Hello,

We are a small sheet-metal shop that also packs teaching kits, and schools ask us for a desktop servo robot arm. It should turn on its base, have a shoulder, an elbow, wrist pitch and wrist roll, and end in a parallel gripper. We expect to sell 1,000 a year.

The arm is for lessons indoors. The fingertips should reach 240 mm from the middle of the base, and each positioning joint should turn at least 160°. Standing straight up, the arm must pass under a shelf 380 mm above the bench. The foot has to fit in a 150 mm circle. The benches are wood and may be drilled. A complete arm should weigh no more than 1.25 kg, leads included.

It must pick up 500 g from the bench about 100 mm from the middle of the base, for short carries, and hold a 20 g ball at full stretch. The jaws should open to 33 mm, press with 5 N each and not mark what they hold. Pupils add their own sensors, so we want at least six M3 threads on the part that turns with the arm.

Schools keep standard-size hobby servos as spares (case 40 x 20 mm, ear holes on 48 x 10 mm), so please use those, one per motion. They also own the controller: 6 V, 10 A at most, 50 Hz pulses, keyed three-pin plugs at 2.54 mm pitch. It stays on the bench behind the arm.

The works cost should stay under 90 euros a kit, with its share of tooling. We can pay for a few small moulds, but not for press tools, and we have no machining centre. Pupils must be able to screw the arm together with hand tools. We can do a few fixed joints here before packing.

Regards

**Design reasoning**

**What the brief comes down to**

Gravity at the shoulder decides the arm. Hobby servos have no continuous rating, so I allow half the stall torque. There are two load cases: 20 g at full stretch, and 500 g low beside the base.

**Decisions**

1. **Every joint sits directly on its servo.** A 2:1 gear would double the torque but cut the servo's 180° to 90°, and the brief asks for 160°.

2. **Link lengths are 91 mm and 85 mm.** The wrist and hand add 98 mm, so the tips reach 274 mm from the shoulder. The shoulder lies 10 mm behind the pan axis, which leaves 264 mm from the middle of the base.
   - Stretched out, the links weigh on the shoulder with 58 g at 45 mm, 136 g at 115 mm, 125 g at 190 mm and 65 g at 232 mm, together 0.56 N m. The ball adds 0.05 N m. A 1.3 N m servo would allow 0.65, enough for that but not for the 0.77 that 500 g beside the base asks. Shoulder and elbow therefore have servos of 1.8 N m, which allow 0.90.
   - An arm that used the whole 380 mm would be 35 mm longer. With that length in the upper arm, 326 g moves out by 35 mm and adds 0.11 N m, for reach that the brief doesn't ask.

3. **The brackets are 2 mm aluminium 5052.** Steel of 1.2 mm weighs 9.4 kg/m² against 5.4 and would add about 0.09 N m at full stretch. Without press tools, cost asks for few shapes. One cradle serves four servos, one U-bracket is used three times, and one L-bracket completes the set.

4. **Each pitch joint is held on both sides.** One leg of the U is screwed to the servo's horn. The other turns on a 3 x 8 x 4 mm flanged bearing, on an M3 pivot in line with the shaft.
   - Two U's bolted web to web make the upper arm.
   - In the forearm, the L-bracket runs under the elbow cradle and up inside the next U's web. The web stands 0.5 mm from the cradle, which keeps the forearm to 85 mm.

5. **The turning base rolls on balls.** Hung on the pan servo's shaft alone, the arm would put up to 1.8 N m of tipping moment on a short bearing in a plastic case. A bought slewing ring would cost more than loose balls.
   - The housing therefore has a moulded race of 84 mm with 32 balls of 8 mm. A 3 mm steel hub plate rolls on them, and the horn's centre screw holds it down.
   - Tipping gives 1.8 / 0.042 = 43 N, shared by the balls on that side. Each carries under 10 N, so the plate stays unhardened. The servo's shaft holds the plate down with nearly 43 N, which a test must show it bears.

6. **The foot is screwed down.** A free-standing hexagon in the 150 mm circle tips over an edge 65 mm out. With the shoulder at stall, 0.8 N m remains unbalanced, which asks for 1.3 kg of ballast and makes 2.4 kg in all. Three lugs do the job instead.

7. **An acrylic disc covers the race and carries the pupils' threads.** Its eight M3 inserts lie on an 84 mm circle, above the ball track, where holes in the hub plate would break the running surface. Six steel spacers carry the clamping force past the acrylic.

8. **The gripper is a crank with two sliding jaws.** Fingers on parallelograms would need twice the pins.
   - A 9.5 mm crank moves both jaws through bowed links. The jaw pins lie 6 mm to either side of the shaft, so the crank is clear of dead centre when shut.
   - The worst point is about 12 mm out. Each link pulls with 250 / (2 x 9.2) = 13.6 N, and friction of 0.15 in the guides leaves about 7 N at the pad, counting the jaw's tilt in the plane of the crank only. The roll servo's type would leave about 5 N, with nothing over for the tilt across that plane. The guide is 22 mm long, as 12.5 mm would leave 5.3 N.

**Torque, axis by axis (needed / half stall)**

- Pan: no gravity load / 0.7 N m. I take metal gears, because pupils will push the arm round by hand.
- Shoulder: 0.61 N m stretched with the ball, 0.77 with 500 g beside the base / 0.90.
- Elbow: 0.28 N m stretched with the ball, 0.58 with 500 g beside the base and about 0.70 once it is lifted / 0.90.
- Wrist pitch: 0.09 N m for 500 g with the hand 60° down, about 0.12 at 55° in the carry / 0.25.
- Wrist roll: the load lies 2.5 mm off the axis, so little torque / 0.175. The shaft also carries the hand, with no outer bearing. In the carry, 500 g bends it with 0.5 x 9.81 x 0.048 x cos 55° = 0.14 N m. The trial with 500 g must prove the servo's own bearing, or the neck needs an outer one.
- Grip: uses its full 0.25 N m, as above.

**Making**

- Brackets: laser cut, bent at 2 mm inside radius and anodised. Bearing and standoff seats are reamed.
- Hub plate: laser cut from mild steel, tapped and zinc plated. At 3 mm it gives an M3 thread one diameter of length.
- Turntable: laser cut from acrylic, inserts melted in.
- Base housing: ABS, moulded with its race, drafted, parting at the foot.
- Gripper body: ABS. Two slides form the jaw guide and the splined neck.
- Jaws and drive disc: PA6, moulded together in one mould. Links: acetal, moulded with their own pins.
- Pads: 3 mm self-adhesive foam, die cut.
- Bought: servos, horns, balls, bearings, standoffs, spacers, inserts, screws, plugs, ties, the warning label and the fuse. Screws in tapped metal have a dry nylon patch, because liquid threadlocker cracks acrylic and ABS.

**Leads**

- The four outer servos plug into extension leads that run down the far side of the arm, outside the sweep of the legs.
- Ten stick-on mounts and a tie through the roll cradle hold each lead on both sides of every joint it crosses, except where a lead starts at its servo right beside the joint: there the servo's case holds that side.
- All six end in plugs behind the base.

**Assembly**

1. In the shop: press in the bearings, clinch the standoffs, melt in the inserts, stick the warning label on the base, and close up the gripper by hot-staking its link pins.
2. Centre every servo. Screw the pan servo in from below and lay the balls in grease.
3. Fit the hub plate with its horn, the centre screw, the disc, the spacers and the shoulder cradle.
4. Bolt the brackets of each link together first, since some of their screws lie under the servos. Then bolt each servo into its cradle while its ears are free, and fit its horn; the roll servo takes none.
5. Slide each U over horn and standoff. Fit pivot and horn screws from outside.
6. Set the gripper on the roll shaft and drive its screw between the open jaws, and stick on the pads. Then fit the gripper servo, which must come out again before the hand can be removed.
7. Tie the leads, join the fuse into the controller's supply lead, screw the lugs to the bench and run every joint through its travel.

**Check against the brief**

The crank's wider turn, the tests and the costing asked for below are still to be done, and they hold up the release.

- Reach 240 mm: met, 264 mm.
- Height 380 mm: met, 345 mm.
- Foot in 150 mm: met, 133 mm over the lugs.
- Mass 1.25 kg: met by estimate. The links come to 0.93 kg, and about 1.1 kg with leads and loose hardware.
- Joint travel 160°: met as drawn, 180° each. Only the arm servos are specified for 180° so far; the orders for the other types must name it too. The wrist bends only 39° below the forearm before brackets meet, so the hand picks from the bench about 60° down, not upright.
- 500 g beside the base: to be tested. The load asks 0.5 x 9.81 x 0.11 = 0.54 N m and the arm about 0.23, together 0.77. That is 43% of stall, and the 0.90 of my half-stall allowance leaves a sixth over for the leads. Servos of 1.3 N m would allow only 390 g. The stronger ones cost more, and they must draw no more than 2.5 A at stall, as the plugs bear 3 A. A trial must show that they don't strip their nylon horns. With the hand level, 500 g brings the wrist close to stall, so heavy things travel hand down.
- 20 g at full stretch: to be tested. The sum gives 0.61 N m of 0.90, without the weight of the extension leads.
- Opening 33 mm: missed by 0.4 mm. The crank's 121° gives 16.5 mm a jaw, but 0.1 mm of play at each of the four link pins leaves 32.6 mm. The crank must turn to about 125°, and the jaws' clearance there be checked.
- 5 N a jaw: to be tested. With the wrist pitch servo's type the sum gives 5 x 0.25 / 0.175 = 7 N, and the jaw's tilt across the crank's plane will take some of it. A test must show that 5 N is left at the pad and that the links bear the servo's stall. Lifting 500 g with 5 N needs a pad friction of 0.49, which the foam has yet to show.
- No marks: foam pads, to be tested.
- Six M3 threads: met. One of the eight lies under a tie mount, so seven are free. Screws may enter only 3 mm, as the hub plate lies beneath.
- Controller: 6 V, pulses and plugs met. The 10 A limit is to be tested: a stalled servo can draw 2.5 A, so six stalled at once may exceed it. Together they can ask for 15 A, so each kit brings a 7.5 A blade fuse, in a holder with lever connectors, for the positive lead of the controller's supply. At 15 A it blows within 5 s; one of 10 A could pass 13 A for minutes. Until it blows, the 10 A is exceeded, so the buyer must be asked whether the controller bears that. The test must show that it lasts through the servos' starts.
- Standard servos: met for case and ear holes. There are four types, so a spare must also match the torque, spline and height of the one it replaces. Which types the schools keep is a question for the buyer.
- Hand tools: met, after the shop's fixed joints.
- 90 euros: not costed. The design needs four moulds, as jaws and drive disc, all PA6, share one. The housing's isn't small, so their share is the main risk. The three shared bracket shapes, the moulded race and the plastic-geared servos in wrist and hand serve it. The kit must be costed at 1,000 a year before any mould is ordered, and the buyer asked whether the housing's may be that large.

There are no brakes, so the arm sags when the supply is cut. With 500 g it could land on a pupil's hand, so heavy things must travel just clear of the bench. A yellow label on the front of the base and the kit's instructions tell pupils to keep their hands from under the arm and to set the load down before switching off. A blown fuse gives no such warning, so this hazard stays open: a drop with 500 g must show how hard the arm lands, and if it can hurt, the shoulder needs a spring or a brake.

design.py (build123d, millimetres) builds the pieces and their assembly, and ends with product, the parts list, where each made piece names the folder of its shop programs. Its other words: bodies: what moves as one, the first standing still; joins: how the copies of a body hold; joints: a tree, each at 0 in the pose drawn; loops: pins that close a linkage; cables: drawn only; order: each copy with the way it comes from, and how far; show: about six seconds of the product at work; stands: false if it is held, hung or bolted down; mounted: what a wall, door or bench holds; set: formed after fitting; yearly: how many are made in a year; spec: the ratings, loads, sizes and flows of such a product; drives: what moves each axis; tools: tool points with their payload. Part 1 of 2:

FILE: design.py
"""Six-servo desktop arm on a rotating base: pan, shoulder, elbow, wrist pitch, wrist roll and a parallel gripper."""

import math

from build123d import *


# ---- Pose, degrees
SHOULDER_LEAN = 27  # upper arm, back from upright
FOREARM_RISE = 58  # above level
TOOL_RISE = 23  # above level
HAND_ROLL = -17
CRANK_SHUT = 120  # the lower jaw's crank pin, from the tool's rear
GRIP_OPEN = 121  # turn of the crank that opens the jaws to 33 mm
GRIP_SQUEEZE = 18  # turn past shut, 1.5 mm a jaw: it takes up the play and presses the pads together

# ---- Standard-size hobby servo; z from the case's foot along the output shaft
SERVO_L, SERVO_W, SERVO_R = 40, 20, 1.5
SHAFT_OFF = 10  # shaft from the middle of the case
EAR_SPAN, EAR_W, EAR_Z, EAR_T = 54, 18.5, 26, 2.5
EAR_PITCH_X, EAR_PITCH_Y, EAR_HOLE = 48, 10, 4.4
SEAMS = (3.5, 20)
BOSS_D = 13
BOSS_H, BOSS_TAPER, COVER_H = 1.5, 0.5, 2.2
TALL_BOSS, LOW_BOSS = 39.5, 37.5  # top of the output boss: metal-geared and plastic-geared cases
SPLINE_D, SPLINE_ROOT, SPLINE_H, SPLINE_LEAD = 5.9, 5.4, 3, 0.3
LEAD_Z, GROMMET_L, GROMMET_W = 5, 2.5, 5.6
HORN_RISE, HORN_T, HORN_HUB, HORN_GAP, HORN_SEAT = 4.8, 3, 9, 0.3, 0.8  # the horn's face stands HORN_RISE over the boss
HORN_D, SMALL_HORN_D, SMALL_PCD = 24.5, 20, 14

# ---- Fasteners
PAN_HEADS = {2.9: (5.5, 2.4), 3: (5.6, 2.4)}  # diameter and height of the head
NUT_AF, NUT_H, THIN_NUT_H, NYLON_NUT_H = 5.5, 2.4, 1.5, 4
LOCK_D, LOCK_T = 6.4, 0.6  # the captive toothed washer of a lock nut
STANDOFF_D, STANDOFF_L = 4.2, 4  # self-clinching, tapped through
LONG_STANDOFF_L = STANDOFF_L + TALL_BOSS - LOW_BOSS  # behind the lower case of the wrist servo
PIVOT_L, PIVOT_OUT = 16, 6.5  # the pivot is a socket set screw; how far it stands out of its bearing
M3_CLEAR, HEAD_POCKET = 3.2, 6.2
BEARING_D, BEARING_W, FLANGE_D, FLANGE_T = 8, 4, 9.5, 0.9  # F693ZZ
BEARING_SEAT = BEARING_D - 0.005  # reamed; the anodising closes it by 0.01, to N7
INSERT_HOLE = 5
INSERT_D = INSERT_HOLE + 0.02  # the root of the 5.4 knurl, whose teeth melt into the wall and are not drawn

# ---- Brackets
SHEET = 2
BEND_R = SHEET  # the tightest bend that the sheet bears
HUB_HOLE, PCD = 8, 16.5  # the bracket pattern: a large hole ringed by four small ones
U_WIDTH, U_BREADTH, U_REACH = 56, 24, 45.5  # reach: axis to the outside of the web
CRADLE_L, CRADLE_H, CRADLE_DEPTH, CRADLE_R = 58, 25.5, 35, 3  # depth from the inside of the wall
WALL_L, WING_Y, TAB_W, RELIEF_W = 38, 4, 8.5, 2
END_HOLE, END_HOLE_Y = 4, (8.5, 18.5)
HEAD_ROOM = 2.5  # between the cradle's floor and the servo, for screw heads
AXIS_H = SHEET + HEAD_ROOM + SERVO_W / 2
LEG = U_WIDTH / 2 - SHEET  # inside of a U's leg
PATTERN_Y = LEG - FLANGE_T - STANDOFF_L
FOOT_ROOM = PATTERN_Y + LEG - TALL_BOSS - HORN_RISE  # between the cradle's wall and the servo
TAB_Y = FOOT_ROOM + EAR_Z  # outside of the tabs
WEB_X = SHAFT_OFF + CRADLE_L / 2 + 0.5  # elbow axis to the forearm's web, just clear of the cradle
L_LONG = WEB_X + SHEET - SHAFT_OFF - PCD / 2  # inside of the L's corner to its patterns
L_SHORT = AXIS_H

# ---- Base
BASE_AF, BASE_H, BASE_DRAFT, BASE_CORNER, BASE_EDGE = 112, 51.5, 1.5, 7, 2.5
BASE_WALL = 3.5
LUG_W, LUG_T, LUG_OUT, LUG_HOLE, LUG_CIRCLE, LUG_EDGE = 11, 4, 66.5, 4, 122, 0.8
NOTCH_FOOT, NOTCH_TOP, NOTCH_H = 13, 8, 4
NOTCH_ANGLES = (270, 30)
LABEL_L, LABEL_W, LABEL_T, LABEL_ANGLE = 48, 24, 0.2, 150  # the warning, on a front wall
DECK_Z = BASE_H - BASE_WALL
DISC_D, DISC_T, DISC_GAP = 107, 3, 1.5
INSERT_CIRCLE, INSERT_PAIR = 84, 15
DISC_Z = BASE_H + DISC_GAP
ARM_Y = -7  # the arm's middle plane, off the pan axis

# ---- Pan axis: the hub plate rolls on loose balls in a moulded race, and the servo's horn turns it and holds it down
BALL_D, BALLS, RACE_D, GROOVE_R = 8, 32, 84, 4.2
RACE_OUT = RACE_D / 2 + GROOVE_R + BASE_WALL
HUB_D, HUB_T, HUB_BORE = 91, 3, 6.5
SPACER_D, SPACER_HOLE, DISC_BORE = 6, 6.2, 21  # in the turntable
HUB_Z = DISC_Z - HUB_T
BALL_Z = HUB_Z - BALL_D / 2
GROOVE_Z = HUB_Z - BALL_D + GROOVE_R
PAN_SERVO_Z = HUB_Z - HORN_RISE - TALL_BOSS
FLOOR_GAP, CASE_PLAY = 0.3, 0.15  # of the floor inside the race, over and beside the servo
HORN_WELL_D, HORN_WELL_H = 22, 1  # room in the floor for the horn
FLOOR_Z = PAN_SERVO_Z + TALL_BOSS - BOSS_H + FLOOR_GAP
POST_D, POST_PILOT, RIB_T, RIB_H, CORNER_RIB_H = 6, 2.3, 2, 10, 36

# ---- Gripper: x toward the wrist, y along the jaws' travel, z along the servo's shaft from the body's face
GRIP_L, GRIP_WALL, GRIP_ROOM, GRIP_DEPTH = 65, 2, 20.4, 20.5
GUIDE_X, GUIDE_DEPTH, RAIL_W, RAIL_H, TONGUE_W, TONGUE_H = -13, 16, 2, 1.2, 1.4, 1.6
MOUNT_Y, MOUNT_W, MOUNT_H, MOUNT_HOLE = 29.3, 6, 7, 3
ROLL_Z, NECK_D, NECK_RISE = -10, 10.5, 6.5  # the neck on the roll servo's spline; its rise is from the servo's boss to the body
NECK_WEB, ACCESS_D, COLLAR_D, COLLAR_H, COLLAR_PLAY, HUB_PLAY = 2, 6.2, 15.5, 1.3, 0.05, 0.3
DRAFT, JAW_DRAFT, INSIDE_R = 0.6, 0.5, 0.6
JAW_TIP, JAW_KNEE = -42, -19
JAW_TIP_H, JAW_ROOT_H, JAW_WALL, JAW_FACE, JAW_PLAY = 3.5, 12.5, 1.6, 2.6, 0.1
JAW_FAR = -GUIDE_DEPTH - JAW_PLAY - JAW_WALL
GUIDE_L, RUNNER_ROOT, RUNNER_TIP = 22, 8, 3.5  # a runner on its far corner lengthens each jaw's guide
# The jaws' pins lie to either side of the shaft, so that the crank stays clear of dead centre when shut
JAW_PIN_X, JAW_PIN_Y, JAW_PIN_EDGE, JAW_NOTCH_R = 6, 9, 3.7, 5
PAD_L, PAD_W, PAD_T, PAD_R = 26, 20, 3, 0.5
DRIVE_D, DRIVE_T, DRIVE_HUB, DRIVE_SEAT, CRANK_R = 25, 2.5, 8.8, 5.2, 9.5
LINK_T, LINK_W, LINK_BOW, LINK_PLAY, PIN_D, PIN_L, PIN_HOLE, PIN_ROOT = 2.5, 5, 3.6, 0.2, 3, 2.2, 3.2, 0.3
STAKE_D, STAKE_H, STAKE_PLAY, STAKE_POCKET, STAKE_SINK = 4, 0.7, 0.1, 4.3, 1  # the staked heads of the links' pins
LINK_Z = JAW_FACE + LINK_PLAY
DRIVE_Z = LINK_Z + LINK_T + STAKE_PLAY
STAKE_Z = LINK_T + DRIVE_T - STAKE_SINK + 2 * STAKE_PLAY  # under the head, from the link's underside
JAW_GROOVE_Z = JAW_FACE - PIN_L + STAKE_H + STAKE_PLAY  # roof of the groove for the head under a jaw's plate
GRIP_BACK = GRIP_ROOM / 2 + GRIP_WALL
NECK_SEAT = NECK_RISE - SPLINE_H - NECK_WEB  # of the screw's head, from the body's back
GRIP_SERVO_Z = -GRIP_WALL - LOW_BOSS
CRANK_PIN = Vector(CRANK_R, 0).rotate(Axis.Z, CRANK_SHUT)
LINK_RUN = Vector(-JAW_PIN_X, -JAW_PIN_Y) - CRANK_PIN
LINK_L = LINK_RUN.length

# ---- Leads
WIRE_D = 1.3
PLUG_L, PLUG_W, PLUG_T, PIN_PITCH = 14, 7.9, 2.7, 2.54  # three-pin servo plug
PLUG_KEY, SOCKET_L, SOCKET_WALL, SOCKET_DEPTH, SOCKET_FLOOR, SOCKET_GRIP = 0.6, 17, 0.7, 9, 0.6, 0.01
MOUNT_PAD, SADDLE_H, TIE_D = 12.5, 3.2, 1.2  # self-adhesive tie mounts
HANK_R, HANK_PITCH = 5, 4.3  # the spare turns of the gripper's lead
LEAD_W, LOOM_STEP = 3 * WIRE_D, 1.4  # the flat leads lie against one another in a loom
LOOM_Y = U_WIDTH / 2 + SADDLE_H + LEAD_W / 2  # on the arm's far side, on edge, so that they bend easily at the joints
LOOM_X, LOOM_TIES, FORE_TIE = 5, (31, 60), (-58, -5.5)  # along upper arm and forearm
LOOM_ANGLE, LOOM_END, PLUG_STEP = 48, 98, 9  # the plugs for the controller lie behind the base
PLUG_KEYS = (1, -1, -1, 1, 1, -1)  # each lies key up or key down as its lead arrives, so that ground is pin 1 in all

LEAD_IN = 0.4  # chamfer of holes and hubs that take a part

UP = (Align.CENTER, Align.CENTER, Align.MIN)
DOWN = (Align.CENTER, Align.CENTER, Align.MAX)
EAR_HOLES = [(-SHAFT_OFF + i * EAR_PITCH_X / 2, j * EAR_PITCH_Y / 2) for i in (-1, 1) for j in (-1, 1)]
# The shoulder cradle's screws; two hold the wing whose tab is next to the servo's shaft
CRADLE_BOLTS = [*[(-EAR_PITCH_X / 2, y) for y in END_HOLE_Y], (-PCD, PATTERN_Y), (PCD, PATTERN_Y), (-PCD / 2, PATTERN_Y + PCD / 2), (PCD / 2, PATTERN_Y + PCD / 2)]
DISC_INSERTS = [tuple(Vector(math.sqrt(INSERT_CIRCLE**2 - INSERT_PAIR**2) / 2, s * INSERT_PAIR / 2).rotate(Axis.Z, a))[:2] for a in range(0, 360, 90) for s in (-1, 1)]
CRADLE_FEET = [(-x, ARM_Y + PATTERN_Y - y) for x, y in CRADLE_BOLTS]


def lean(height, angle=DRAFT):
    """How far a drafted face moves over its height."""
    return height * math.tan(math.radians(angle))


def ring(diameter, count=4, start=0):
    """Places evenly spaced on a circle."""
    return [Rot(0, 0, start + i * 360 / count) * Pos(diameter / 2, 0) for i in range(count)]


def mouth(diameter):
    """The lead-in of a hole that runs along +z from z = 0."""
    with BuildPart() as cone:
        Cone(diameter / 2 + LEAD_IN, diameter / 2 - LEAD_IN, 2 * LEAD_IN, align=UP)
    return cone.part


def screw_post(height):
    """A post for a 2.9 tapping screw, which enters at z = 0."""
    with BuildPart() as post:
        Cone(POST_D / 2, POST_D / 2 + lean(height), height, align=UP)
    return post.part


def pilot_hole(height):
    """The hole of a post, cored to its root; it has its size halfway along the screw."""
    entry = POST_PILOT / 2 + lean(POST_PILOT * 1.5)
    with BuildPart() as hole:
        Cone(entry, entry - lean(height), height, align=UP)
        add(mouth(2 * entry))
    return hole.part


def hole_pattern(hub=HUB_HOLE):
    """The bracket pattern."""
    with BuildSketch() as pattern:
        Circle(hub / 2)
        with PolarLocations(PCD / 2, 4):
            Circle(M3_CLEAR / 2)
    return pattern.sketch


def spline_section(teeth):
    """The servo output spline: 25T on metal-geared servos, 24T on the others."""
    with BuildSketch() as section:
        Polygon(*[Vector((SPLINE_D, SPLINE_ROOT)[i % 2] / 2, 0).rotate(Axis.Z, i * 180 / teeth) for i in range(2 * teeth)], align=None)
    return section.sketch


def spline_socket(teeth):
    """What a hub gives up for the spline, which comes in along +z from z = 0."""
    with BuildPart() as socket:
        extrude(spline_section(teeth), SPLINE_H - HORN_GAP)
        Cone(SPLINE_ROOT / 2 + SPLINE_LEAD, SPLINE_ROOT / 2 - SPLINE_LEAD, 2 * SPLINE_LEAD, align=UP)
    return socket.part


def hexagon(across_flats, corner):
    with BuildSketch() as outline:
        RegularPolygon(across_flats / 2, 6, major_radius=False)
        fillet(outline.vertices(), corner)
    return outline.sketch


# ======================================================================== Base


def cable_notches():
    """What the notches take out of the foot of the wall."""
    with BuildPart() as notches:
        with BuildSketch(*[Plane.YZ.rotated((0, 0, angle)).offset(BASE_AF / 2 - 2 * BASE_WALL) for angle in NOTCH_ANGLES]) as notch:
            Polygon((-NOTCH_FOOT / 2, 0), (NOTCH_FOOT / 2, 0), (NOTCH_TOP / 2, NOTCH_H), (-NOTCH_TOP / 2, NOTCH_H), align=None)
            fillet(notch.vertices().group_by(Axis.Y)[-1], 1.5)
        extrude(amount=3 * BASE_WALL)
    return notches.part


def foot_lug():
    """Its hole is the z axis, and it points along x."""
    with BuildPart() as lug:
        with BuildSketch():
            with Locations((LUG_OUT - LUG_CIRCLE / 2, 0)):
                RectangleRounded(2 * LUG_W, LUG_W, 3, align=(Align.MAX, Align.CENTER))
        extrude(amount=LUG_T, taper=2)
        fillet(lug.edges().group_by(Axis.Z)[-1], LUG_EDGE)
        Cone(LUG_HOLE / 2, LUG_HOLE / 2 + lean(LUG_T, 1), LUG_T, align=UP, mode=Mode.SUBTRACT)
    return lug.part


def make_base_housing():
    race, floor_top, post_z = RACE_D / 2, FLOOR_Z + BASE_WALL, PAN_SERVO_Z + EAR_Z + EAR_T
    with BuildPart() as housing:
        extrude(hexagon(BASE_AF, BASE_CORNER), BASE_H, taper=BASE_DRAFT)
        fillet(housing.edges().group_by(Axis.Z)[-1], BASE_EDGE)
        # Three foot lugs
        with Locations(*ring(LUG_CIRCLE, 3, 90)):
            add(foot_lug())
        # Open below
        extrude(hexagon(BASE_AF - 2 * BASE_WALL, BASE_CORNER - BASE_WALL), DECK_Z, taper=BASE_DRAFT, mode=Mode.SUBTRACT)
        fillet(housing.edges(Select.LAST).group_by(Axis.Z)[-1], BASE_WALL / 4)
        # The race and its floor hang from the deck, with a rib to each corner
        with BuildSketch(Plane.XZ):
            with Locations((race, GROOVE_Z)):
                Circle(GROOVE_R + BASE_WALL)
            Rectangle(BASE_AF, GROOVE_Z, align=Align.MIN, mode=Mode.INTERSECT)
            Polygon((0, FLOOR_Z), (race, FLOOR_Z), (RACE_OUT, GROOVE_Z), (RACE_OUT, DECK_Z), (0, DECK_Z), align=None)
        revolve(axis=Axis.Z)
        with BuildSketch(Plane.XY.offset(DECK_Z)):
            with PolarLocations(race, 6):
                Rectangle(race, RIB_T, align=(Align.MIN, Align.CENTER))
            add(hexagon(BASE_AF - 2 * lean(DECK_Z, BASE_DRAFT) - BASE_WALL, BASE_CORNER - BASE_WALL), mode=Mode.INTERSECT)
        extrude(amount=-CORNER_RIB_H, taper=DRAFT)
        # Two ribs flank the servo's case and take its torque; a cross rib stiffens the floor
        with BuildSketch(Plane.XY.offset(FLOOR_Z)):
            Rectangle(RACE_D, SERVO_W + 2 * (CASE_PLAY + RIB_T))
            Rectangle(RIB_T, RACE_D)
            Rectangle(RACE_D, SERVO_W + 2 * CASE_PLAY, mode=Mode.SUBTRACT)
            Circle(race, mode=Mode.INTERSECT)
        extrude(amount=-RIB_H, taper=DRAFT)
        # The well of the hub plate, and the groove of the balls
        with BuildSketch(Plane.XZ):
            with BuildLine():
                Polyline((race + GROOVE_R, GROOVE_Z), (race + GROOVE_R + lean(BASE_H - GROOVE_Z, BASE_DRAFT), BASE_H), (0, BASE_H), (0, floor_top - HORN_WELL_H),
                         (HORN_WELL_D / 2, floor_top - HORN_WELL_H), (HORN_WELL_D / 2 + 3 * HORN_WELL_H, floor_top), (race - GROOVE_R - FLOOR_GAP, floor_top), (race - GROOVE_R, GROOVE_Z))
                ThreePointArc((race - GROOVE_R, GROOVE_Z), (race, GROOVE_Z - GROOVE_R), (race + GROOVE_R, GROOVE_Z))
            make_face()
        revolve(axis=Axis.Z, mode=Mode.SUBTRACT)
        # A standard servo (40 x 20, ears on 48 x 10): the floor centres its boss, and four posts take its ears
        with Locations((0, 0, FLOOR_Z)):
            Cylinder(BOSS_D / 2, BASE_WALL, align=UP, mode=Mode.SUBTRACT)
            add(mouth(BOSS_D), mode=Mode.SUBTRACT)
        with Locations(*[(x, y, post_z) for x, y in EAR_HOLES]):
            add(screw_post(FLOOR_Z - post_z))
            add(pilot_hole(FLOOR_Z - post_z), mode=Mode.SUBTRACT)
        add(cable_notches(), mode=Mode.SUBTRACT)
    return housing.part


def hub_outline():
    """With the 14 mm circle of the aluminium horn."""
    with BuildSketch() as outline:
        Circle(HUB_D / 2)
        Circle(HUB_BORE / 2, mode=Mode.SUBTRACT)
        with PolarLocations(SMALL_PCD / 2, 4):
            Circle(M3_CLEAR / 2, mode=Mode.SUBTRACT)
    return outline.sketch


def make_hub():
    """The upper race, one screw's diameter thick for the cradle's threads. Unhardened as in a lazy susan: a ball carries under 10 N.."""
    with BuildPart() as hub:
        extrude(hub_outline(), HUB_T)
        with Locations(*[(x, y, HUB_T) for x, y in CRADLE_FEET]):
            Hole(1.5)
    return hub.part


def make_turntable():
    with BuildPart() as disc:
        with BuildSketch():
            Circle(DISC_D / 2)
            with Locations(*DISC_INSERTS):
                Circle(INSERT_HOLE / 2, mode=Mode.SUBTRACT)
            # Spacers carry the cradle on the hub, so that its screws don't squeeze the acrylic; the bore clears the horn's screws
            with Locations(*CRADLE_FEET):
                Circle(SPACER_HOLE / 2, mode=Mode.SUBTRACT)
            Circle(DISC_BORE / 2, mode=Mode.SUBTRACT)
        extrude(amount=DISC_T)
    return disc.part


# ======================================================================== Brackets


def angle_section(leg_x, leg_y):
    """A bent corner of sheet: the outside of the corner at the origin, the legs along x and y."""
    with BuildSketch() as section:
        Polygon((0, 0), (leg_x, 0), (leg_x, SHEET), (SHEET, SHEET), (SHEET, leg_y), (0, leg_y), align=None)
        fillet(section.vertices().sort_by_distance((0, 0))[0], BEND_R + SHEET)
        fillet(section.vertices().sort_by_distance((SHEET, SHEET))[0], BEND_R)
    return section.sketch


def make_u_bracket():
    """Joint axis along y; the web lies at z = U_REACH."""
    with BuildPart() as bracket:
        corner = Plane(origin=(0, -U_WIDTH / 2, U_REACH), x_dir=(0, 1, 0), z_dir=(-1, 0, 0))
        extrude(corner * angle_section(U_WIDTH / 2, U_REACH), U_BREADTH / 2, both=True)
        with BuildSketch(Plane.XZ.offset(U_WIDTH / 2)):
            Circle(U_BREADTH / 2)
        extrude(amount=-SHEET)
        mirror(about=Plane.XZ)
        extrude(Plane.XZ * hole_pattern(BEARING_SEAT), U_WIDTH, both=True, mode=Mode.SUBTRACT)
        extrude(Plane.XY.offset(U_REACH) * hole_pattern(), -SHEET, mode=Mode.SUBTRACT)
    return bracket.part


def make_l_bracket():
    """The inside of the corner lies on the y axis; the long leg runs along x, the short one along z."""
    with BuildPart() as bracket:
        extrude(Plane.XZ * Pos(-SHEET, -SHEET) * angle_section(L_LONG + SHEET, L_SHORT + SHEET), U_BREADTH / 2, both=True)
        for end in (Plane.XY * Pos(L_LONG, 0), Plane.YZ * Pos(0, L_SHORT)):
            with BuildSketch(Plane(end)):
                Circle(U_BREADTH / 2)
            extrude(amount=-SHEET)
            extrude(end * hole_pattern(), -SHEET, mode=Mode.SUBTRACT)
    return bracket.part


def cradle_floor():
    """The flat floor between the bends of wall and tabs, with its tongue and holes."""
    tab_root = TAB_Y - SHEET - BEND_R
    tab_x = CRADLE_L / 2 - TAB_W
    with BuildSketch() as floor:
        Polygon((0, BEND_R), (WALL_L / 2, BEND_R), (WALL_L / 2, WING_Y), (CRADLE_L / 2, WING_Y), (CRADLE_L / 2, tab_root), (tab_x - RELIEF_W, tab_root), (tab_x - RELIEF_W, CRADLE_DEPTH), (0, CRADLE_DEPTH), align=None)
        fillet([floor.vertices().sort_by_distance(p)[0] for p in ((CRADLE_L / 2, WING_Y), (tab_x, CRADLE_DEPTH))], CRADLE_R)
        fillet(floor.vertices().sort_by_distance((WALL_L / 2, WING_Y))[0], 1)
        with Locations((tab_x - RELIEF_W / 2, tab_root)):
            Circle(RELIEF_W / 2, mode=Mode.SUBTRACT)
        with Locations(*[(EAR_PITCH_X / 2, y) for y in END_HOLE_Y]):
            Circle(END_HOLE / 2, mode=Mode.SUBTRACT)
        mirror(about=Plane.YZ)
        for side in (-1, 1):
            add(Pos(side * PCD / 2, PATTERN_Y) * hole_pattern(), mode=Mode.SUBTRACT)
    return floor.sketch


def make_cradle():
    """Takes a standard servo (40 x 20, ears on 48 x 10) on its side. The inside of the wall lies at y = 0."""
    corner = SHEET + BEND_R
    with BuildPart() as cradle:
        extrude(Plane.YZ * Pos(-SHEET, 0) * angle_section(corner + 1, CRADLE_H), WALL_L / 2, both=True)
        for x in (CRADLE_L / 2, TAB_W - CRADLE_L / 2):
            extrude(Plane(origin=(x, TAB_Y, 0), x_dir=(0, -1, 0), z_dir=(-1, 0, 0)) * angle_section(corner + 1, CRADLE_H), TAB_W)
        fillet(cradle.edges().filter_by(Axis.Y).group_by(Axis.Z)[-1], CRADLE_R)
        extrude(cradle_floor(), SHEET)
        # Pivot holes in line with the servo's shaft, for either hand; they are sized for an M3 self-clinching standoff
        with BuildSketch(Plane.XZ):
            with Locations((0, AXIS_H)), GridLocations(2 * SHAFT_OFF, 0, 2, 1):
                Circle(STANDOFF_D / 2)
        extrude(amount=SHEET, mode=Mode.SUBTRACT)
        with BuildSketch(Plane.XZ.offset(-TAB_Y)):
            with Locations((0, AXIS_H)), GridLocations(EAR_PITCH_X, EAR_PITCH_Y, 2, 2):
                Circle(M3_CLEAR / 2)
        extrude(amount=SHEET, mode=Mode.SUBTRACT)
    return cradle.part


# ======================================================================== Gripper


def gripper_ends():
    """The body's length with the draft of its ends, as a prism along x."""
    with BuildPart() as ends:
        with BuildSketch(Plane.YZ):
            half, top = GRIP_L / 2, GRIP_L / 2 - lean(GRIP_DEPTH + MOUNT_H)
            Polygon((-half, -GRIP_DEPTH), (half, -GRIP_DEPTH), (top, MOUNT_H), (-top, MOUNT_H), align=None)
        extrude(amount=GRIP_ROOM, both=True)
    return ends.part


def channel_outline():
    """The inside of the gripper's channel in x and z, from the tongue round to the foot of the rear wall."""
    inner, step = GRIP_ROOM / 2, TONGUE_H - GUIDE_DEPTH
    return [(GUIDE_X + TONGUE_W, -GUIDE_DEPTH), (GUIDE_X + TONGUE_W, step), (-inner - lean(-step - GRIP_WALL), step), (-inner, -GRIP_WALL),
            (inner, -GRIP_WALL), (inner + lean(GRIP_DEPTH - GRIP_WALL), -GRIP_DEPTH)]


def neck_access():
    """The way of the neck's screw and its driver through both walls.."""
    depth = GRIP_BACK + NECK_SEAT - GUIDE_X
    with BuildPart() as hole:
        with Locations(Plane.YZ.offset(GUIDE_X) * Pos(0, ROLL_Z)):
            Cone(ACCESS_D / 2 + lean(depth), ACCESS_D / 2, depth, align=UP)
    return hole.part


def make_gripper_body():
    """A channel for a standard servo. Its front wall, with a rail above and a tongue below, guides the jaws."""
    inner = GRIP_ROOM / 2
    post_z = GRIP_SERVO_Z + EAR_Z + EAR_T
    with BuildPart() as body:
        with BuildSketch(Plane.XZ) as section:
            Polygon((GUIDE_X, -GUIDE_DEPTH), *channel_outline(), (GRIP_BACK, -GRIP_DEPTH), (GRIP_BACK, MOUNT_H), (inner + lean(MOUNT_H), MOUNT_H), (inner, 0),
                    (GUIDE_X + RAIL_W, 0), (GUIDE_X + RAIL_W, RAIL_H), (GUIDE_X, RAIL_H), align=None)
            fillet([section.vertices().sort_by_distance((x, -GRIP_WALL))[0] for x in (-inner, inner)], INSIDE_R)
        extrude(amount=GRIP_L / 2, both=True)
        add(gripper_ends(), mode=Mode.INTERSECT)
        # Of the rear wall's upstand, two mounting ears stay
        with BuildSketch(Plane.YZ.offset(inner)):
            gap = MOUNT_Y - MOUNT_W / 2
            Polygon((-gap, 0), (gap, 0), (gap + lean(MOUNT_H), MOUNT_H), (-gap - lean(MOUNT_H), MOUNT_H), align=None)
        extrude(amount=GRIP_WALL, mode=Mode.SUBTRACT)
        fillet(body.edges().filter_by(Axis.X).group_by(Axis.Z)[-1], 2)
        with BuildSketch(Plane.YZ.offset(inner)):
            with Locations((0, MOUNT_H - MOUNT_W / 2)), GridLocations(2 * MOUNT_Y, 0, 2, 1):
                Circle(MOUNT_HOLE / 2)
        extrude(amount=GRIP_WALL, mode=Mode.SUBTRACT)
        # The neck takes the roll servo's 24T spline
        back, neck = Plane.YZ.offset(GRIP_BACK) * Pos(0, ROLL_Z), NECK_RISE - HORN_GAP
        with Locations(back):
            Cone(NECK_D / 2 + lean(neck, 1), NECK_D / 2, neck, align=UP)
        fillet(body.edges(Select.LAST).filter_by(GeomType.CIRCLE).sort_by(Axis.X)[0], INSIDE_R)
        with Locations(back * Pos(0, 0, neck)):
            add(spline_socket(24), rotation=(180, 0, 0), mode=Mode.SUBTRACT)
            Cylinder(M3_CLEAR / 2, neck, align=DOWN, mode=Mode.SUBTRACT)
        add(neck_access(), mode=Mode.SUBTRACT)
        # A collar centres the gripper servo's boss under the drive disc
        seat = BOSS_D / 2 - BOSS_TAPER + COLLAR_PLAY
        with Locations((0, 0, -GRIP_WALL)):
            Cylinder(COLLAR_D / 2, COLLAR_H, align=DOWN)
            Cone(seat + BOSS_TAPER * COLLAR_H / BOSS_H, seat, COLLAR_H, align=DOWN, mode=Mode.SUBTRACT)
        # Two posts for the servo's inner ear
        with Locations(*[(y, x, post_z) for x, y in EAR_HOLES if x > 0]):
            add(screw_post(-post_z - GRIP_WALL))
            add(pilot_hole(-post_z - GRIP_WALL), mode=Mode.SUBTRACT)
        # The drive disc's hub turns in the face
        Cylinder(DRIVE_HUB / 2 + HUB_PLAY, GRIP_WALL, align=DOWN, mode=Mode.SUBTRACT)
        add(mouth(DRIVE_HUB + 2 * HUB_PLAY), rotation=(180, 0, 0), mode=Mode.SUBTRACT)
    return body.part


def hub_notch():
    """Room in a jaw's plate for the drive disc's hub, with the pads squeezed to half.."""
    with BuildPart() as notch:
        with Locations((0, PAD_T / 2, JAW_PLAY)):
            Cylinder(JAW_NOTCH_R, JAW_FACE - JAW_PLAY, align=UP)
    return notch.part


def jaw_pin_hole(pin_x):
    """The hole for the link's pin.."""
    with BuildPart() as hole:
        with Locations((pin_x, JAW_PIN_Y, JAW_FACE)):
            Cylinder(PIN_HOLE / 2, JAW_FACE - JAW_GROOVE_Z, align=DOWN)
            add(mouth(PIN_HOLE), rotation=(180, 0, 0))
    return hole.part


def jaw(pin_x):
    """Drawn shut, in the gripper's frame, on the +y side. It hooks round the body's front wall and is hollow toward the outside."""
    guide, rail, tongue = GUIDE_X - JAW_PLAY, GUIDE_X + RAIL_W + JAW_PLAY, GUIDE_X + TONGUE_W + JAW_PLAY
    hook, back = -SERVO_W / 2 - HUB_PLAY, pin_x + JAW_PIN_EDGE
    root, top, end = Plane.XZ.offset(-PAD_T), PAD_T + JAW_ROOT_H, PAD_T + GUIDE_L
    with BuildPart() as finger:
        with BuildSketch(root):
            Polygon(
                (JAW_TIP, JAW_FAR), (hook, JAW_FAR), (hook, TONGUE_H - GUIDE_DEPTH - JAW_PLAY), (tongue, TONGUE_H - GUIDE_DEPTH - JAW_PLAY),
                (tongue, -GUIDE_DEPTH - JAW_PLAY), (guide, -GUIDE_DEPTH - JAW_PLAY), (guide, RAIL_H + JAW_PLAY), (rail, RAIL_H + JAW_PLAY),
                (rail, JAW_PLAY), (back, JAW_PLAY), (back, JAW_FACE), (JAW_TIP, JAW_FACE), align=None)
        extrude(amount=-GUIDE_L, taper=JAW_DRAFT)
        # The hollow of the finger
        with BuildSketch(root.offset(-GUIDE_L)):
            with Locations(((JAW_TIP + guide) / 2, (JAW_FAR + JAW_FACE) / 2)):
                RectangleRounded(guide - JAW_TIP - 2 * JAW_WALL, JAW_FACE - JAW_FAR - 2 * JAW_WALL, 1)
        extrude(amount=GUIDE_L - JAW_WALL, taper=JAW_DRAFT, mode=Mode.SUBTRACT)
        fillet(finger.edges(Select.LAST).group_by(Axis.Y)[0], INSIDE_R)
        # The taper toward the tip
        with BuildSketch():
            Polygon((JAW_TIP, PAD_T + JAW_TIP_H), (JAW_KNEE, top), (guide - RUNNER_TIP, end), (JAW_TIP, end), align=None)
        extrude(amount=JAW_FAR, both=True, mode=Mode.SUBTRACT)
        # Past the finger, the far corner runs on along the wall and under the tongue
        with BuildSketch(Plane.YZ):
            Polygon((top, JAW_FAR + RUNNER_ROOT), (end, JAW_FAR + RUNNER_TIP), (end, JAW_FACE), (top, JAW_FACE), align=None)
        extrude(amount=JAW_TIP, both=True, mode=Mode.SUBTRACT)
        # A groove under the plate takes the staked head of the link's pin; it runs out along the draw
        with BuildSketch(Plane.XZ.offset(STAKE_POCKET / 2 - JAW_PIN_Y)):
            with Locations((pin_x, JAW_GROOVE_Z)):
                Rectangle(STAKE_POCKET, JAW_GROOVE_Z, align=(Align.CENTER, Align.MAX))
        extrude(amount=-JAW_ROOT_H, taper=-JAW_DRAFT, mode=Mode.SUBTRACT)
        add(hub_notch(), mode=Mode.SUBTRACT)
        add(jaw_pin_hole(pin_x), mode=Mode.SUBTRACT)
    return finger.part


def make_upper_jaw():
    with BuildPart() as upper:
        add(jaw(JAW_PIN_X))
    return upper.part


def make_lower_jaw():
    with BuildPart() as lower:
        add(mirror(jaw(-JAW_PIN_X), about=Plane.XZ, mode=Mode.PRIVATE))
    return lower.part


def make_pad():
    with BuildPart() as pad:
        with BuildSketch():
            RectangleRounded(PAD_L, PAD_W, PAD_R)
        extrude(amount=PAD_T)
    return pad.part


def make_drive_disc():
    """In the gripper's frame, with the crank pins on the x axis. The socket is the servo's 24T spline."""
    foot = -GRIP_WALL + HORN_GAP
    with BuildPart() as disc:
        with Locations((0, 0, DRIVE_Z)):
            Cone(DRIVE_D / 2, DRIVE_D / 2 - lean(DRIVE_T, 1), DRIVE_T, align=UP)
            Cone(DRIVE_HUB / 2 - lean(DRIVE_Z - foot), DRIVE_HUB / 2, DRIVE_Z - foot, align=DOWN)
        fillet(disc.edges().group_by(Axis.Z)[-1], 0.5)
        fillet(disc.edges().filter_by(GeomType.CIRCLE).group_by(Axis.Z)[1].sort_by(SortBy.RADIUS)[0], INSIDE_R)
        chamfer(disc.edges().group_by(Axis.Z)[0], LEAD_IN)
        add(Pos(0, 0, foot) * spline_socket(24), mode=Mode.SUBTRACT)
        with Locations((0, 0, DRIVE_SEAT)):
            Cone(HEAD_POCKET / 2, HEAD_POCKET / 2 + lean(DRIVE_Z + DRIVE_T - DRIVE_SEAT, 1), DRIVE_Z + DRIVE_T - DRIVE_SEAT, align=UP, mode=Mode.SUBTRACT)
        with Locations((0, 0, DRIVE_Z + DRIVE_T)):
            Hole(M3_CLEAR / 2)
            with PolarLocations(CRANK_R, 2):
                CounterBoreHole(PIN_HOLE / 2, STAKE_POCKET / 2, STAKE_SINK)
        with Locations((0, 0, DRIVE_Z)), PolarLocations(CRANK_R, 2):
            add(mouth(PIN_HOLE), mode=Mode.SUBTRACT)
    return disc.part


def make_link():
    """Bowed round the disc's hub. The pin at the origin turns in the disc, the other in a jaw; both are staked hot."""
    with BuildPart() as link:
        with BuildSketch():
            SlotArc(Edge.make_three_point_arc((0, 0), (LINK_L / 2, -LINK_BOW), (LINK_L, 0)), LINK_W)
        extrude(amount=LINK_T)
        Cylinder(PIN_D / 2, STAKE_Z, align=UP)
        with Locations((0, 0, STAKE_Z)):
            Cylinder(STAKE_D / 2, STAKE_H, align=UP)
        with Locations((LINK_L, 0, 0)):
            Cylinder(PIN_D / 2, PIN_L + LINK_PLAY, align=DOWN)
        with Locations((LINK_L, 0, -PIN_L - LINK_PLAY)):
            Cylinder(STAKE_D / 2, STAKE_H, align=UP)
        # The roots of both pins are rounded
        circles = link.edges().filter_by(GeomType.CIRCLE)
        fillet([circles.sort_by_distance(p)[0] for p in ((0, 0, LINK_T), (LINK_L, 0, 0))], PIN_ROOT)
    return link.part


# ======================================================================== Bought parts


def make_servo_case(boss_top):
    """Motor, gear train, potentiometer and amplifier are inside. The shaft is the z axis."""
    cover, top = boss_top - BOSS_H, boss_top - BOSS_H - COVER_H
    with BuildPart() as case:
        with BuildSketch():
            with Locations((-SHAFT_OFF, 0)):
                RectangleRounded(SERVO_L, SERVO_W, SERVO_R)
        extrude(amount=top)
        chamfer(case.edges().group_by(Axis.Z)[0] + case.edges().group_by(Axis.Z)[-1], 0.6)
        # Seams of the three-part case
        with BuildSketch(*[Plane.XY.offset(z) for z in SEAMS]):
            with Locations((-SHAFT_OFF, 0)):
                RectangleRounded(SERVO_L, SERVO_W, SERVO_R)
                RectangleRounded(SERVO_L - 0.5, SERVO_W - 0.5, SERVO_R - 0.25, mode=Mode.SUBTRACT)
        extrude(amount=0.3, mode=Mode.SUBTRACT)
        # Ears with open holes, and a gusset on each
        with BuildSketch(Plane.XY.offset(EAR_Z)):
            with Locations((-SHAFT_OFF, 0)):
                RectangleRounded(EAR_SPAN, EAR_W, 1.5)
            with Locations(*EAR_HOLES):
                Circle(EAR_HOLE / 2, mode=Mode.SUBTRACT)
            with Locations((-SHAFT_OFF, 0)), GridLocations(EAR_SPAN, EAR_PITCH_Y, 2, 2):
                Rectangle(EAR_SPAN - EAR_PITCH_X, 2.4, mode=Mode.SUBTRACT)
        extrude(amount=EAR_T)
        with BuildSketch(Plane.XZ):
            with Locations((-SHAFT_OFF, EAR_Z + EAR_T)):
                Trapezoid(EAR_SPAN - 1, 2, 17, align=(Align.CENTER, Align.MIN))
        extrude(amount=0.7, both=True)
        # Gear cover and output boss
        with BuildSketch(Plane.XY.offset(top)):
            Circle(SERVO_W / 2 - 0.8)
            RectangleRounded(SERVO_L - SHAFT_OFF - 4, SERVO_W - 1.6, 1, align=(Align.MAX, Align.CENTER))
        extrude(amount=cover - top)
        with Locations((0, 0, cover)):
            Cone(BOSS_D / 2, BOSS_D / 2 - BOSS_TAPER, BOSS_H, align=UP)
        with Locations((0, 0, boss_top)):
            Cylinder(SPLINE_D / 2 + 0.03, 8, align=DOWN, mode=Mode.SUBTRACT)
        # Four case screws, in recesses at the corners of the foot
        with BuildSketch():
            with Locations((-SHAFT_OFF, 0)), GridLocations(SERVO_L, SERVO_W, 2, 2):
                RectangleRounded(9, 9, 2)
        extrude(amount=2, mode=Mode.SUBTRACT)
        with Locations((-SHAFT_OFF, 0)), GridLocations(SERVO_L - 4.8, SERVO_W - 4.8, 2, 2):
            with Locations((0, 0, 0.4)):
                Cylinder(1.7, 1.6, align=UP)
                Box(2, 0.5, 0.8, align=UP, mode=Mode.SUBTRACT)
                Box(0.5, 2, 0.8, align=UP, mode=Mode.SUBTRACT)
        # Grommet of the lead
        with BuildSketch(Plane.YZ.offset(SERVO_L / 2 - SHAFT_OFF)):
            with Locations((0, LEAD_Z)):
                RectangleRounded(GROMMET_W, 3.6, 1)
        extrude(amount=GROMMET_L)
    return case.part


def make_servo_output(teeth):
    """The output shaft, with its origin on the top of the case's boss."""
    with BuildPart() as output:
        extrude(spline_section(teeth), SPLINE_H)
        Cone(SPLINE_D / 2 - SPLINE_LEAD + SPLINE_H, SPLINE_D / 2 - SPLINE_LEAD, SPLINE_H, align=UP, mode=Mode.INTERSECT)
        Cylinder(SPLINE_D / 2, 8, align=DOWN)
        with Locations((0, 0, SPLINE_H)):
            Hole(1.5, 7)
    return output.part


def make_horn(diameter, pcd, hole, teeth):
    """A round servo horn, with its face at z = 0."""
    with BuildPart() as horn:
        Cylinder(diameter / 2, HORN_T, align=DOWN)
        chamfer(horn.edges().filter_by(GeomType.CIRCLE), 0.3)
        Cylinder(HORN_HUB / 2, HORN_RISE - HORN_GAP, align=DOWN)
        add(Pos(0, 0, HORN_GAP - HORN_RISE) * spline_socket(teeth), mode=Mode.SUBTRACT)
        CounterBoreHole(M3_CLEAR / 2, HEAD_POCKET / 2, HORN_SEAT)
        with PolarLocations(pcd / 2, 4):
            Hole(hole / 2)
    return horn.part


def make_pan_screw(d, length, pointed=False):
    head_d, head_h = PAN_HEADS[d]
    tip, tip_r = (0.8 * d, 0.1 * d) if pointed else (0.12 * d, 0.38 * d)
    with BuildPart() as screw:
        with BuildSketch(Plane.XZ):
            with BuildLine():
                Polyline((0.28 * head_d, head_h), (0, head_h), (0, -length), (tip_r, -length), (d / 2, tip - length), (d / 2, 0), (head_d / 2, 0), (head_d / 2, 0.45 * head_h))
                TangentArc((head_d / 2, 0.45 * head_h), (0.28 * head_d, head_h), tangent=(0, 1))
            make_face()
        revolve(axis=Axis.Z)
        with BuildSketch(Plane.XZ, Plane.YZ):
            Polygon((-0.27 * head_d, head_h), (-0.1 * head_d, 0.35 * head_h), (0.1 * head_d, 0.35 * head_h), (0.27 * head_d, head_h), align=None)
        extrude(amount=0.06 * head_d, both=True, mode=Mode.SUBTRACT)
    return screw.part


def make_set_screw(length):
    with BuildPart() as screw:
        Cylinder(1.5, length, align=DOWN)
        chamfer(screw.edges().group_by(Axis.Z)[0], 0.35)
        with BuildSketch():
            RegularPolygon(0.75, 6, major_radius=False)
        extrude(amount=-2, mode=Mode.SUBTRACT)
    return screw.part


def make_sleeve(diameter, bore, length):
    """A standoff or a spacer."""
    with BuildPart() as sleeve:
        Cylinder(diameter / 2, length, align=UP)
        Hole(bore / 2)
    return sleeve.part


def make_ball():
    with BuildPart() as ball:
        Sphere(BALL_D / 2)
    return ball.part


def make_nut(height):
    with BuildPart() as nut:
        with BuildSketch(Plane.XZ):
            Polygon((1.5, 0), (NUT_AF / 2, 0), (3.35, 0.35), (3.35, height - 0.35), (NUT_AF / 2, height), (1.5, height), align=None)
        revolve(axis=Axis.Z)
        with BuildSketch():
            RegularPolygon(NUT_AF / 2, 6, major_radius=False)
        extrude(amount=height, mode=Mode.INTERSECT)
    return nut.part


def make_lock_nut():
    """Its washer's teeth bite the sheet: a finger holds it while the screw is driven, and it stays tight."""
    with BuildPart() as nut:
        with BuildSketch():
            Circle(LOCK_D / 2)
            Circle(1.5, mode=Mode.SUBTRACT)
            with PolarLocations(LOCK_D / 2, 9):
                Rectangle(0.8, 0.8, mode=Mode.SUBTRACT)
        extrude(amount=LOCK_T)
        with Locations((0, 0, LOCK_T)):
            add(make_nut(NUT_H))
    return nut.part


def make_nylon_nut():
    with BuildPart() as nut:
        add(make_nut(NUT_H))
        Cylinder(2.6, NYLON_NUT_H, align=UP)
        fillet(nut.edges().group_by(Axis.Z)[-1], 0.5)
        Hole(1.5)
    return nut.part


def make_tie_mount():
    """Stuck on at z = 0; the lead runs along x, and the tie passes under its saddle."""
    with BuildPart() as mount:
        with BuildSketch():
            RectangleRounded(MOUNT_PAD, MOUNT_PAD, 1.5)
        extrude(amount=0.8)
        Box(6, 5, SADDLE_H, align=UP)
        with Locations((0, 0, 0.8)):
            Box(3.2, MOUNT_PAD, TIE_D + 0.4, align=UP, mode=Mode.SUBTRACT)
    return mount.part


def make_label():
    """The printed warning, stuck on at z = 0."""
    with BuildPart() as label:
        with BuildSketch():
            RectangleRounded(LABEL_L, LABEL_W, 2)
        extrude(amount=LABEL_T)
    return label.part


def make_bearing_inner():
    with BuildPart() as inner:
        Cylinder(2.3, BEARING_W, align=UP)
        Hole(1.5, BEARING_W)
    return inner.part


def make_bearing_outer():
    """With its flange at z = 0, and its balls and shields."""
    with BuildPart() as outer:
        with BuildSketch(Plane.XZ):
            Polygon((2.33, 0.3), (3.4, 0.3), (3.4, 0), (FLANGE_D / 2, 0), (FLANGE_D / 2, FLANGE_T), (BEARING_D / 2, FLANGE_T), (BEARING_D / 2, BEARING_W - 0.2),
                    (BEARING_D / 2 - 0.2, BEARING_W), (3.4, BEARING_W), (3.4, BEARING_W - 0.3), (2.33, BEARING_W - 0.3), align=None)
        revolve(axis=Axis.Z)
    return outer.part


def make_insert():
    with BuildPart() as insert:
        Cylinder(INSERT_D / 2, DISC_T, align=DOWN)
        Hole(1.5)
    return insert.part


def plug_section(grow=0):
    """Two bevelled edges key the plug."""
    with BuildSketch() as section:
        Rectangle(PLUG_W + 2 * grow, PLUG_T + 2 * grow)
        chamfer(section.vertices().group_by(Axis.Y)[-1], PLUG_KEY)
    return section.sketch


def make_plug():
    """The lead comes in at z = 0. From -x to +x: pin 1 ground, pin 2 supply, pin 3 pulse."""
    with BuildPart() as plug:
        extrude(plug_section(), PLUG_L)
        with Locations((0, 0, PLUG_L)), GridLocations(PIN_PITCH, 0, 3, 1):
            Box(0.9, 0.9, 6, align=DOWN, mode=Mode.SUBTRACT)
        # Windows of the contacts' latches
        with Locations((0, -PLUG_T / 2, PLUG_L / 2)), GridLocations(PIN_PITCH, 0, 3, 1):
            Box(1.4, 1, 3.5, mode=Mode.SUBTRACT)
    return plug.part


def make_socket():
    """The shrouded pins of an extension lead; the plug's nose stops at z = 0."""
    with BuildPart() as socket:
        with Locations((0, 0, -SOCKET_DEPTH)):
            Box(PLUG_W + 2 * SOCKET_WALL, PLUG_T + 2 * SOCKET_WALL, SOCKET_L, align=UP)
        extrude(plug_section(-SOCKET_GRIP), -SOCKET_DEPTH, mode=Mode.SUBTRACT)
        with GridLocations(PIN_PITCH, 0, 3, 1):
            Box(0.64, 0.64, 5.5, align=DOWN)
        # The chamber in which the wires are crimped to the pins
        with Locations((0, 0, SOCKET_FLOOR)):
            Box(PLUG_W, PLUG_T, SOCKET_L, align=UP, mode=Mode.SUBTRACT)
    return socket.part


# ======================================================================== Places

# Link frames: y along the pitch axes, the origin in the arm's middle plane; forearm, wrist and hand reach toward -x
TURNTABLE = Pos(0, 0, DISC_Z)
SHOULDER = Pos(SHAFT_OFF, ARM_Y, DISC_Z + DISC_T + AXIS_H)
UPPER = SHOULDER * Rot(0, SHOULDER_LEAN, 0)
UPPER_END = UPPER * Pos(0, 0, 2 * U_REACH) * Rot(0, 180, 0)
FORE = Pos(UPPER_END.position) * Rot(0, FOREARM_RISE, 0)
FORE_END = FORE * Pos(-WEB_X - U_REACH, 0, 0) * Rot(0, 90, 0)
WRIST = Pos(FORE_END.position) * Rot(0, TOOL_RISE, 0)
L_PLACE = FORE * Pos(-WEB_X - SHEET, 0, -AXIS_H)

IN_LINK = Pos(-SHAFT_OFF, -PATTERN_Y, -AXIS_H)
SHOULDER_CRADLE = SHOULDER * Pos(-SHAFT_OFF, PATTERN_Y, -AXIS_H) * Rot(0, 0, 180)
ELBOW_CRADLE = FORE * IN_LINK
PITCH_CRADLE = WRIST * Pos(0, TALL_BOSS - LOW_BOSS, 0) * IN_LINK
WRIST_BOLTS = PITCH_CRADLE * Pos(-PCD / 2, PATTERN_Y, 0)
ROLL_CRADLE = WRIST_BOLTS * Rot(0, 0, 90) * Rot(0, 180, 0) * Pos(PCD / 2, -PATTERN_Y, 0)

RIGHT_HAND = Pos(SHAFT_OFF, FOOT_ROOM, AXIS_H) * Rot(-90, 0, 0)  # a servo in its cradle, either way round
LEFT_HAND = Pos(-SHAFT_OFF, FOOT_ROOM, AXIS_H) * Rot(-90, 0, 180)
PAN_SERVO = Pos(0, 0, PAN_SERVO_Z)
SHOULDER_SERVO = SHOULDER_CRADLE * LEFT_HAND
ELBOW_SERVO = ELBOW_CRADLE * RIGHT_HAND
PITCH_SERVO = PITCH_CRADLE * RIGHT_HAND
ROLL_SERVO = ROLL_CRADLE * LEFT_HAND
HAND = Pos((ROLL_SERVO * Pos(0, 0, LOW_BOSS)).position) * Rot(0, TOOL_RISE, 0) * Rot(HAND_ROLL, 0, 0)
GRIPPER = HAND * Rot(90, 0, 0) * Pos(-GRIP_BACK - NECK_RISE, 0, -ROLL_Z)
GRIP_SERVO = GRIPPER * Pos(0, 0, GRIP_SERVO_Z) * Rot(0, 0, 90)
DRIVE = GRIPPER * Rot(0, 0, CRANK_SHUT)
LINKS = [GRIPPER * Rot(0, 0, a) * Pos(CRANK_PIN.X, CRANK_PIN.Y, LINK_Z) * Rot(0, 0, math.degrees(math.atan2(LINK_RUN.Y, LINK_RUN.X))) for a in (0, 180)]
PADS = [GRIPPER * Pos(JAW_TIP + PAD_L / 2, 0, (JAW_FACE + JAW_FAR) / 2) * Rot(a, 0, 0) for a in (-90, 90)]

FLIP = Rot(180, 0, 0)
# Horn faces, with z out of the servo
PAN_HORN = Pos(0, 0, HUB_Z)
SHOULDER_HORN = UPPER * Pos(0, -LEG, 0) * Rot(90, 0, 0)
ELBOW_HORN = UPPER_END * Pos(0, LEG, 0) * Rot(-90, 0, 0)
PITCH_HORN = FORE_END * Pos(0, LEG, 0) * Rot(-90, 0, 0)
LEG_HORNS = (SHOULDER_HORN, ELBOW_HORN, PITCH_HORN)
CRADLED = (SHOULDER_SERVO, ELBOW_SERVO, PITCH_SERVO, ROLL_SERVO)
ROLL_SHAFT = HAND * Rot(0, -90, 0)
# Seats of each ear screw's head and of its nut. The elbow's front pair is turned round, so that its nuts lie in the open
EAR_SEATS = [[servo * Pos(x, y, EAR_Z + EAR_T), servo * Pos(x, y, EAR_Z - SHEET) * FLIP] for servo in CRADLED for x, y in EAR_HOLES]
EAR_SEATS[4:6] = [seats[::-1] for seats in EAR_SEATS[4:6]]
# Pivots: on the inside of the cradle's wall, with z outward; and their bearings, on the flange
PIVOTS = [servo * Pos(0, 0, -FOOT_ROOM) * FLIP for servo in CRADLED[:3]]
BEARINGS = [horn * FLIP * Pos(0, 0, 2 * LEG - FLANGE_T) for horn in LEG_HORNS]
# Bolted lap joints of two sheets: between the sheets, with z toward the screw's head
WEB_BOLTS = [UPPER * Pos(0, y, U_REACH) * FLIP for y in (-PCD / 2, PCD / 2)]
L_WEB_BOLTS = [FORE_END * Pos(x, 0, U_REACH - SHEET) for x in (-PCD / 2, PCD / 2)]
L_FLOOR_BOLTS = [L_PLACE * Pos(L_LONG + x, 0, 0) for x in (-PCD / 2, PCD / 2)]
CRADLE_LAP_BOLTS = [WRIST_BOLTS * p for p in ring(PCD)]  # four, as only thin nuts fit under the servo
LAPS = WEB_BOLTS + L_WEB_BOLTS + L_FLOOR_BOLTS


def lying(frame, origin, heading, across):
    """The place of a plug or socket: z the way it points, x across its three pins. Of a tie mount: z out of the face, x along the lead."""
    heading, across = Vector(heading).normalized(), Vector(across)
    return frame * Plane(origin, x_dir=across - heading * across.dot(heading), z_dir=heading).location


# The four outer servos are plugged into extension leads; six plugs for the controller lie behind the base
REAR = Rot(0, 0, LOOM_ANGLE)
GRIP_PLUG = lying(GRIPPER, (-33, 29, -21), (5, -4, -21), (1, 2.5, 0))
PITCH_PLUG = lying(FORE, (-72, -44, -21), (0, 1, -8), (2, -1, 0))
# Two sockets are taped to the brackets
SOCKET_MID = PLUG_T / 2 + SOCKET_WALL
ROLL_PLUG = lying(FORE, (-46, U_WIDTH / 2 + SOCKET_MID, 7), (-1, 0, 0), (0, 0, 1))

ELBOW_PLUG = lying(UPPER, (8.5, -8, U_REACH + SHEET + SOCKET_MID), (0, 1, 0), (1, 0, 0))
SERVO_PLUGS = (GRIP_PLUG, PITCH_PLUG, ROLL_PLUG, ELBOW_PLUG)
SOCKETS = [p * Pos(0, 0, PLUG_L) for p in SERVO_PLUGS]
END_PLUGS = [lying(REAR, (LOOM_END, (k - 2.5) * PLUG_STEP, PLUG_T / 2), (1, 0, 0), (0, key, 0)) for k, key in enumerate(PLUG_KEYS)]

PAN_LEAD = Rot(0, 0, NOTCH_ANGLES[1])
REAR_WALL = PAN_LEAD * Pos(BASE_AF / 2, 0, 0) * Rot(0, -BASE_DRAFT, 0)
DISC_TOP = TURNTABLE * Pos(0, 0, DISC_T)
UPPER_MOUNTS = [lying(UPPER, (LOOM_X, U_WIDTH / 2, z), (0, 1, 0), (0, 0, -1)) for z in LOOM_TIES]
PAN_MOUNT = lying(REAR_WALL, (-BASE_WALL * math.cos(math.radians(BASE_DRAFT)), 0, 17), (-1, 0, 0), (0, 0, -1))
BASE_MOUNT = lying(REAR_WALL, (0, 17, 19), (1, 0, 0), (0, 0, -1))
WARNING_PLACE = lying(Rot(0, 0, LABEL_ANGLE) * Pos(BASE_AF / 2, 0, 0) * Rot(0, -BASE_DRAFT, 0), (0, 0, BASE_H / 2), (1, 0, 0), (0, 1, 0))
DISC_MOUNTS = [lying(DISC_TOP, (23, 37, 0), (0, 0, 1), (1, 0.5, 0)), lying(DISC_TOP, (40, 5, 0), (0, 0, 1), (1, 0.5, 0))]
ELBOW_MOUNT = lying(UPPER, (0, -LEG, 60), (0, 1, 0), (-1, 0, 0))
FORE_MOUNT = lying(FORE, (FORE_TIE[0], U_WIDTH / 2, FORE_TIE[1]), (0, 1, 0), (1, 0, 0))
PITCH_MOUNT = lying(FORE, (-52, -LEG, -3), (0, 1, 0), (0, 0, -1))
HAND_MOUNT = lying(GRIPPER, (0, 0, GRIP_SERVO_Z), (0, 0, -1), (1, 0, 0))
TIE_MOUNTS = [*UPPER_MOUNTS, PAN_MOUNT, BASE_MOUNT, *DISC_MOUNTS, ELBOW_MOUNT, FORE_MOUNT, PITCH_MOUNT, HAND_MOUNT]

if __name__ == "__main__":
    cradle, u_bracket, link, pad = make_cradle(), make_u_bracket(), make_link(), make_pad()
    tall_case, low_case = make_servo_case(TALL_BOSS), make_servo_case(LOW_BOSS)
    output_25, output_24 = make_servo_output(25), make_servo_output(24)
    arm_horn = make_horn(HORN_D, PCD, 2.3, 25)
    screw_6, screw_8, screw_10 = (make_pan_screw(3, n) for n in (6, 8, 10))
    pivot_screw, standoff, spacer, ball = make_set_screw(PIVOT_L), make_sleeve(STANDOFF_D, 3, STANDOFF_L), make_sleeve(SPACER_D, M3_CLEAR, DISC_T), make_ball()
    horn_screw, post_screw = make_pan_screw(2.9, 6.5, True), make_pan_screw(2.9, 9.5, True)
    nylon_nut, thin_nut, lock_nut = make_nylon_nut(), make_nut(THIN_NUT_H), make_lock_nut()
    inner_ring, outer_ring, insert, tie_mount = make_bearing_inner(), make_bearing_outer(), make_insert(), make_tie_mount()
    plug, socket = make_plug(), make_socket()
    under_face = Pos(0, 0, -HORN_RISE)

    assembly = Compound(children=[
        Location() * make_base_housing(),  # Base housing-1
        WARNING_PLACE * make_label(),  # Warning label-1
        *[Pos(0, 0, BALL_Z) * p * ball for p in ring(RACE_D, BALLS)],  # Ball
        PAN_HORN * make_hub(),  # Hub-1
        *[TURNTABLE * Pos(x, y) * spacer for x, y in CRADLE_FEET],  # Disc spacer
        TURNTABLE * make_turntable(),  # Turntable-1
        *[TURNTABLE * Pos(x, y, DISC_T) * insert for x, y in DISC_INSERTS],  # Insert
        *[p * cradle for p in (SHOULDER_CRADLE, ELBOW_CRADLE, PITCH_CRADLE, ROLL_CRADLE)],  # Cradle
        *[p * u_bracket for p in (UPPER, UPPER_END, FORE_END)],  # U bracket
        L_PLACE * make_l_bracket(),  # L bracket-1
        PAN_SERVO * tall_case,  # Pan servo-1
        PAN_SERVO * Pos(0, 0, TALL_BOSS) * output_25,  # Pan servo output-1
        *[p * tall_case for p in (SHOULDER_SERVO, ELBOW_SERVO)],  # Arm servo
        *[p * under_face * output_25 for p in (SHOULDER_HORN, ELBOW_HORN)],  # Arm servo output
        *[p * low_case for p in (PITCH_SERVO, GRIP_SERVO)],  # Wrist servo
        *[p * output_24 for p in (PITCH_HORN * under_face, DRIVE * Pos(0, 0, -GRIP_WALL))],  # Wrist servo output
        ROLL_SERVO * low_case,  # Hand servo-1
        ROLL_SHAFT * output_24,  # Hand servo output-1
        PAN_HORN * make_horn(SMALL_HORN_D, SMALL_PCD, 3, 25),  # Pan horn-1
        *[p * arm_horn for p in (SHOULDER_HORN, ELBOW_HORN)],  # Arm horn
        PITCH_HORN * make_horn(HORN_D, PCD, 2.3, 24),  # Wrist horn-1
        GRIPPER * make_gripper_body(),  # Gripper body-1
        GRIPPER * make_upper_jaw(),  # Upper jaw-1
        GRIPPER * make_lower_jaw(),  # Lower jaw-1
        *[p * pad for p in PADS],  # Pad
        DRIVE * make_drive_disc(),  # Drive disc-1
        *[p * link for p in LINKS],  # Link
        *[p * inner_ring for p in BEARINGS],  # Bearing inner ring
        *[p * outer_ring for p in BEARINGS],  # Bearing outer ring
        *[p * standoff for p in PIVOTS[:2]],  # Standoff
        PIVOTS[2] * make_sleeve(STANDOFF_D, 3, LONG_STANDOFF_L),  # Long standoff-1
        *[p * Pos(0, 0, BEARING_W + PIVOT_OUT) * pivot_screw for p in BEARINGS],  # Pivot screw
        *[p * Pos(0, 0, BEARING_W) * nylon_nut for p in BEARINGS],  # Pivot nut
        *[head * screw_8 for head, _ in EAR_SEATS],  # Ear screw
        *[seat * Rot(0, 0, 90) * lock_nut for _, seat in EAR_SEATS],  # Ear nut
        *[h * p * Pos(0, 0, SHEET) * horn_screw for h in LEG_HORNS for p in ring(PCD)],  # Horn screw
        *[h * Pos(0, 0, -HORN_SEAT) * screw_6 for h in (*LEG_HORNS, PAN_HORN)],  # Spline screw
        ROLL_SHAFT * Pos(0, 0, SPLINE_H + NECK_WEB) * screw_8,  # Neck screw-1
        DRIVE * Pos(0, 0, DRIVE_SEAT) * screw_10,  # Drive screw-1
        *[p * Pos(0, 0, SHEET) * screw_8 for p in LAPS],  # Bracket screw
        *[p * Pos(0, 0, -SHEET) * FLIP * lock_nut for p in LAPS],  # Bracket nut
        *[p * Pos(0, 0, SHEET) * screw_6 for p in CRADLE_LAP_BOLTS],  # Wrist screw
        *[p * Pos(0, 0, -SHEET) * FLIP * thin_nut for p in CRADLE_LAP_BOLTS],  # Wrist nut
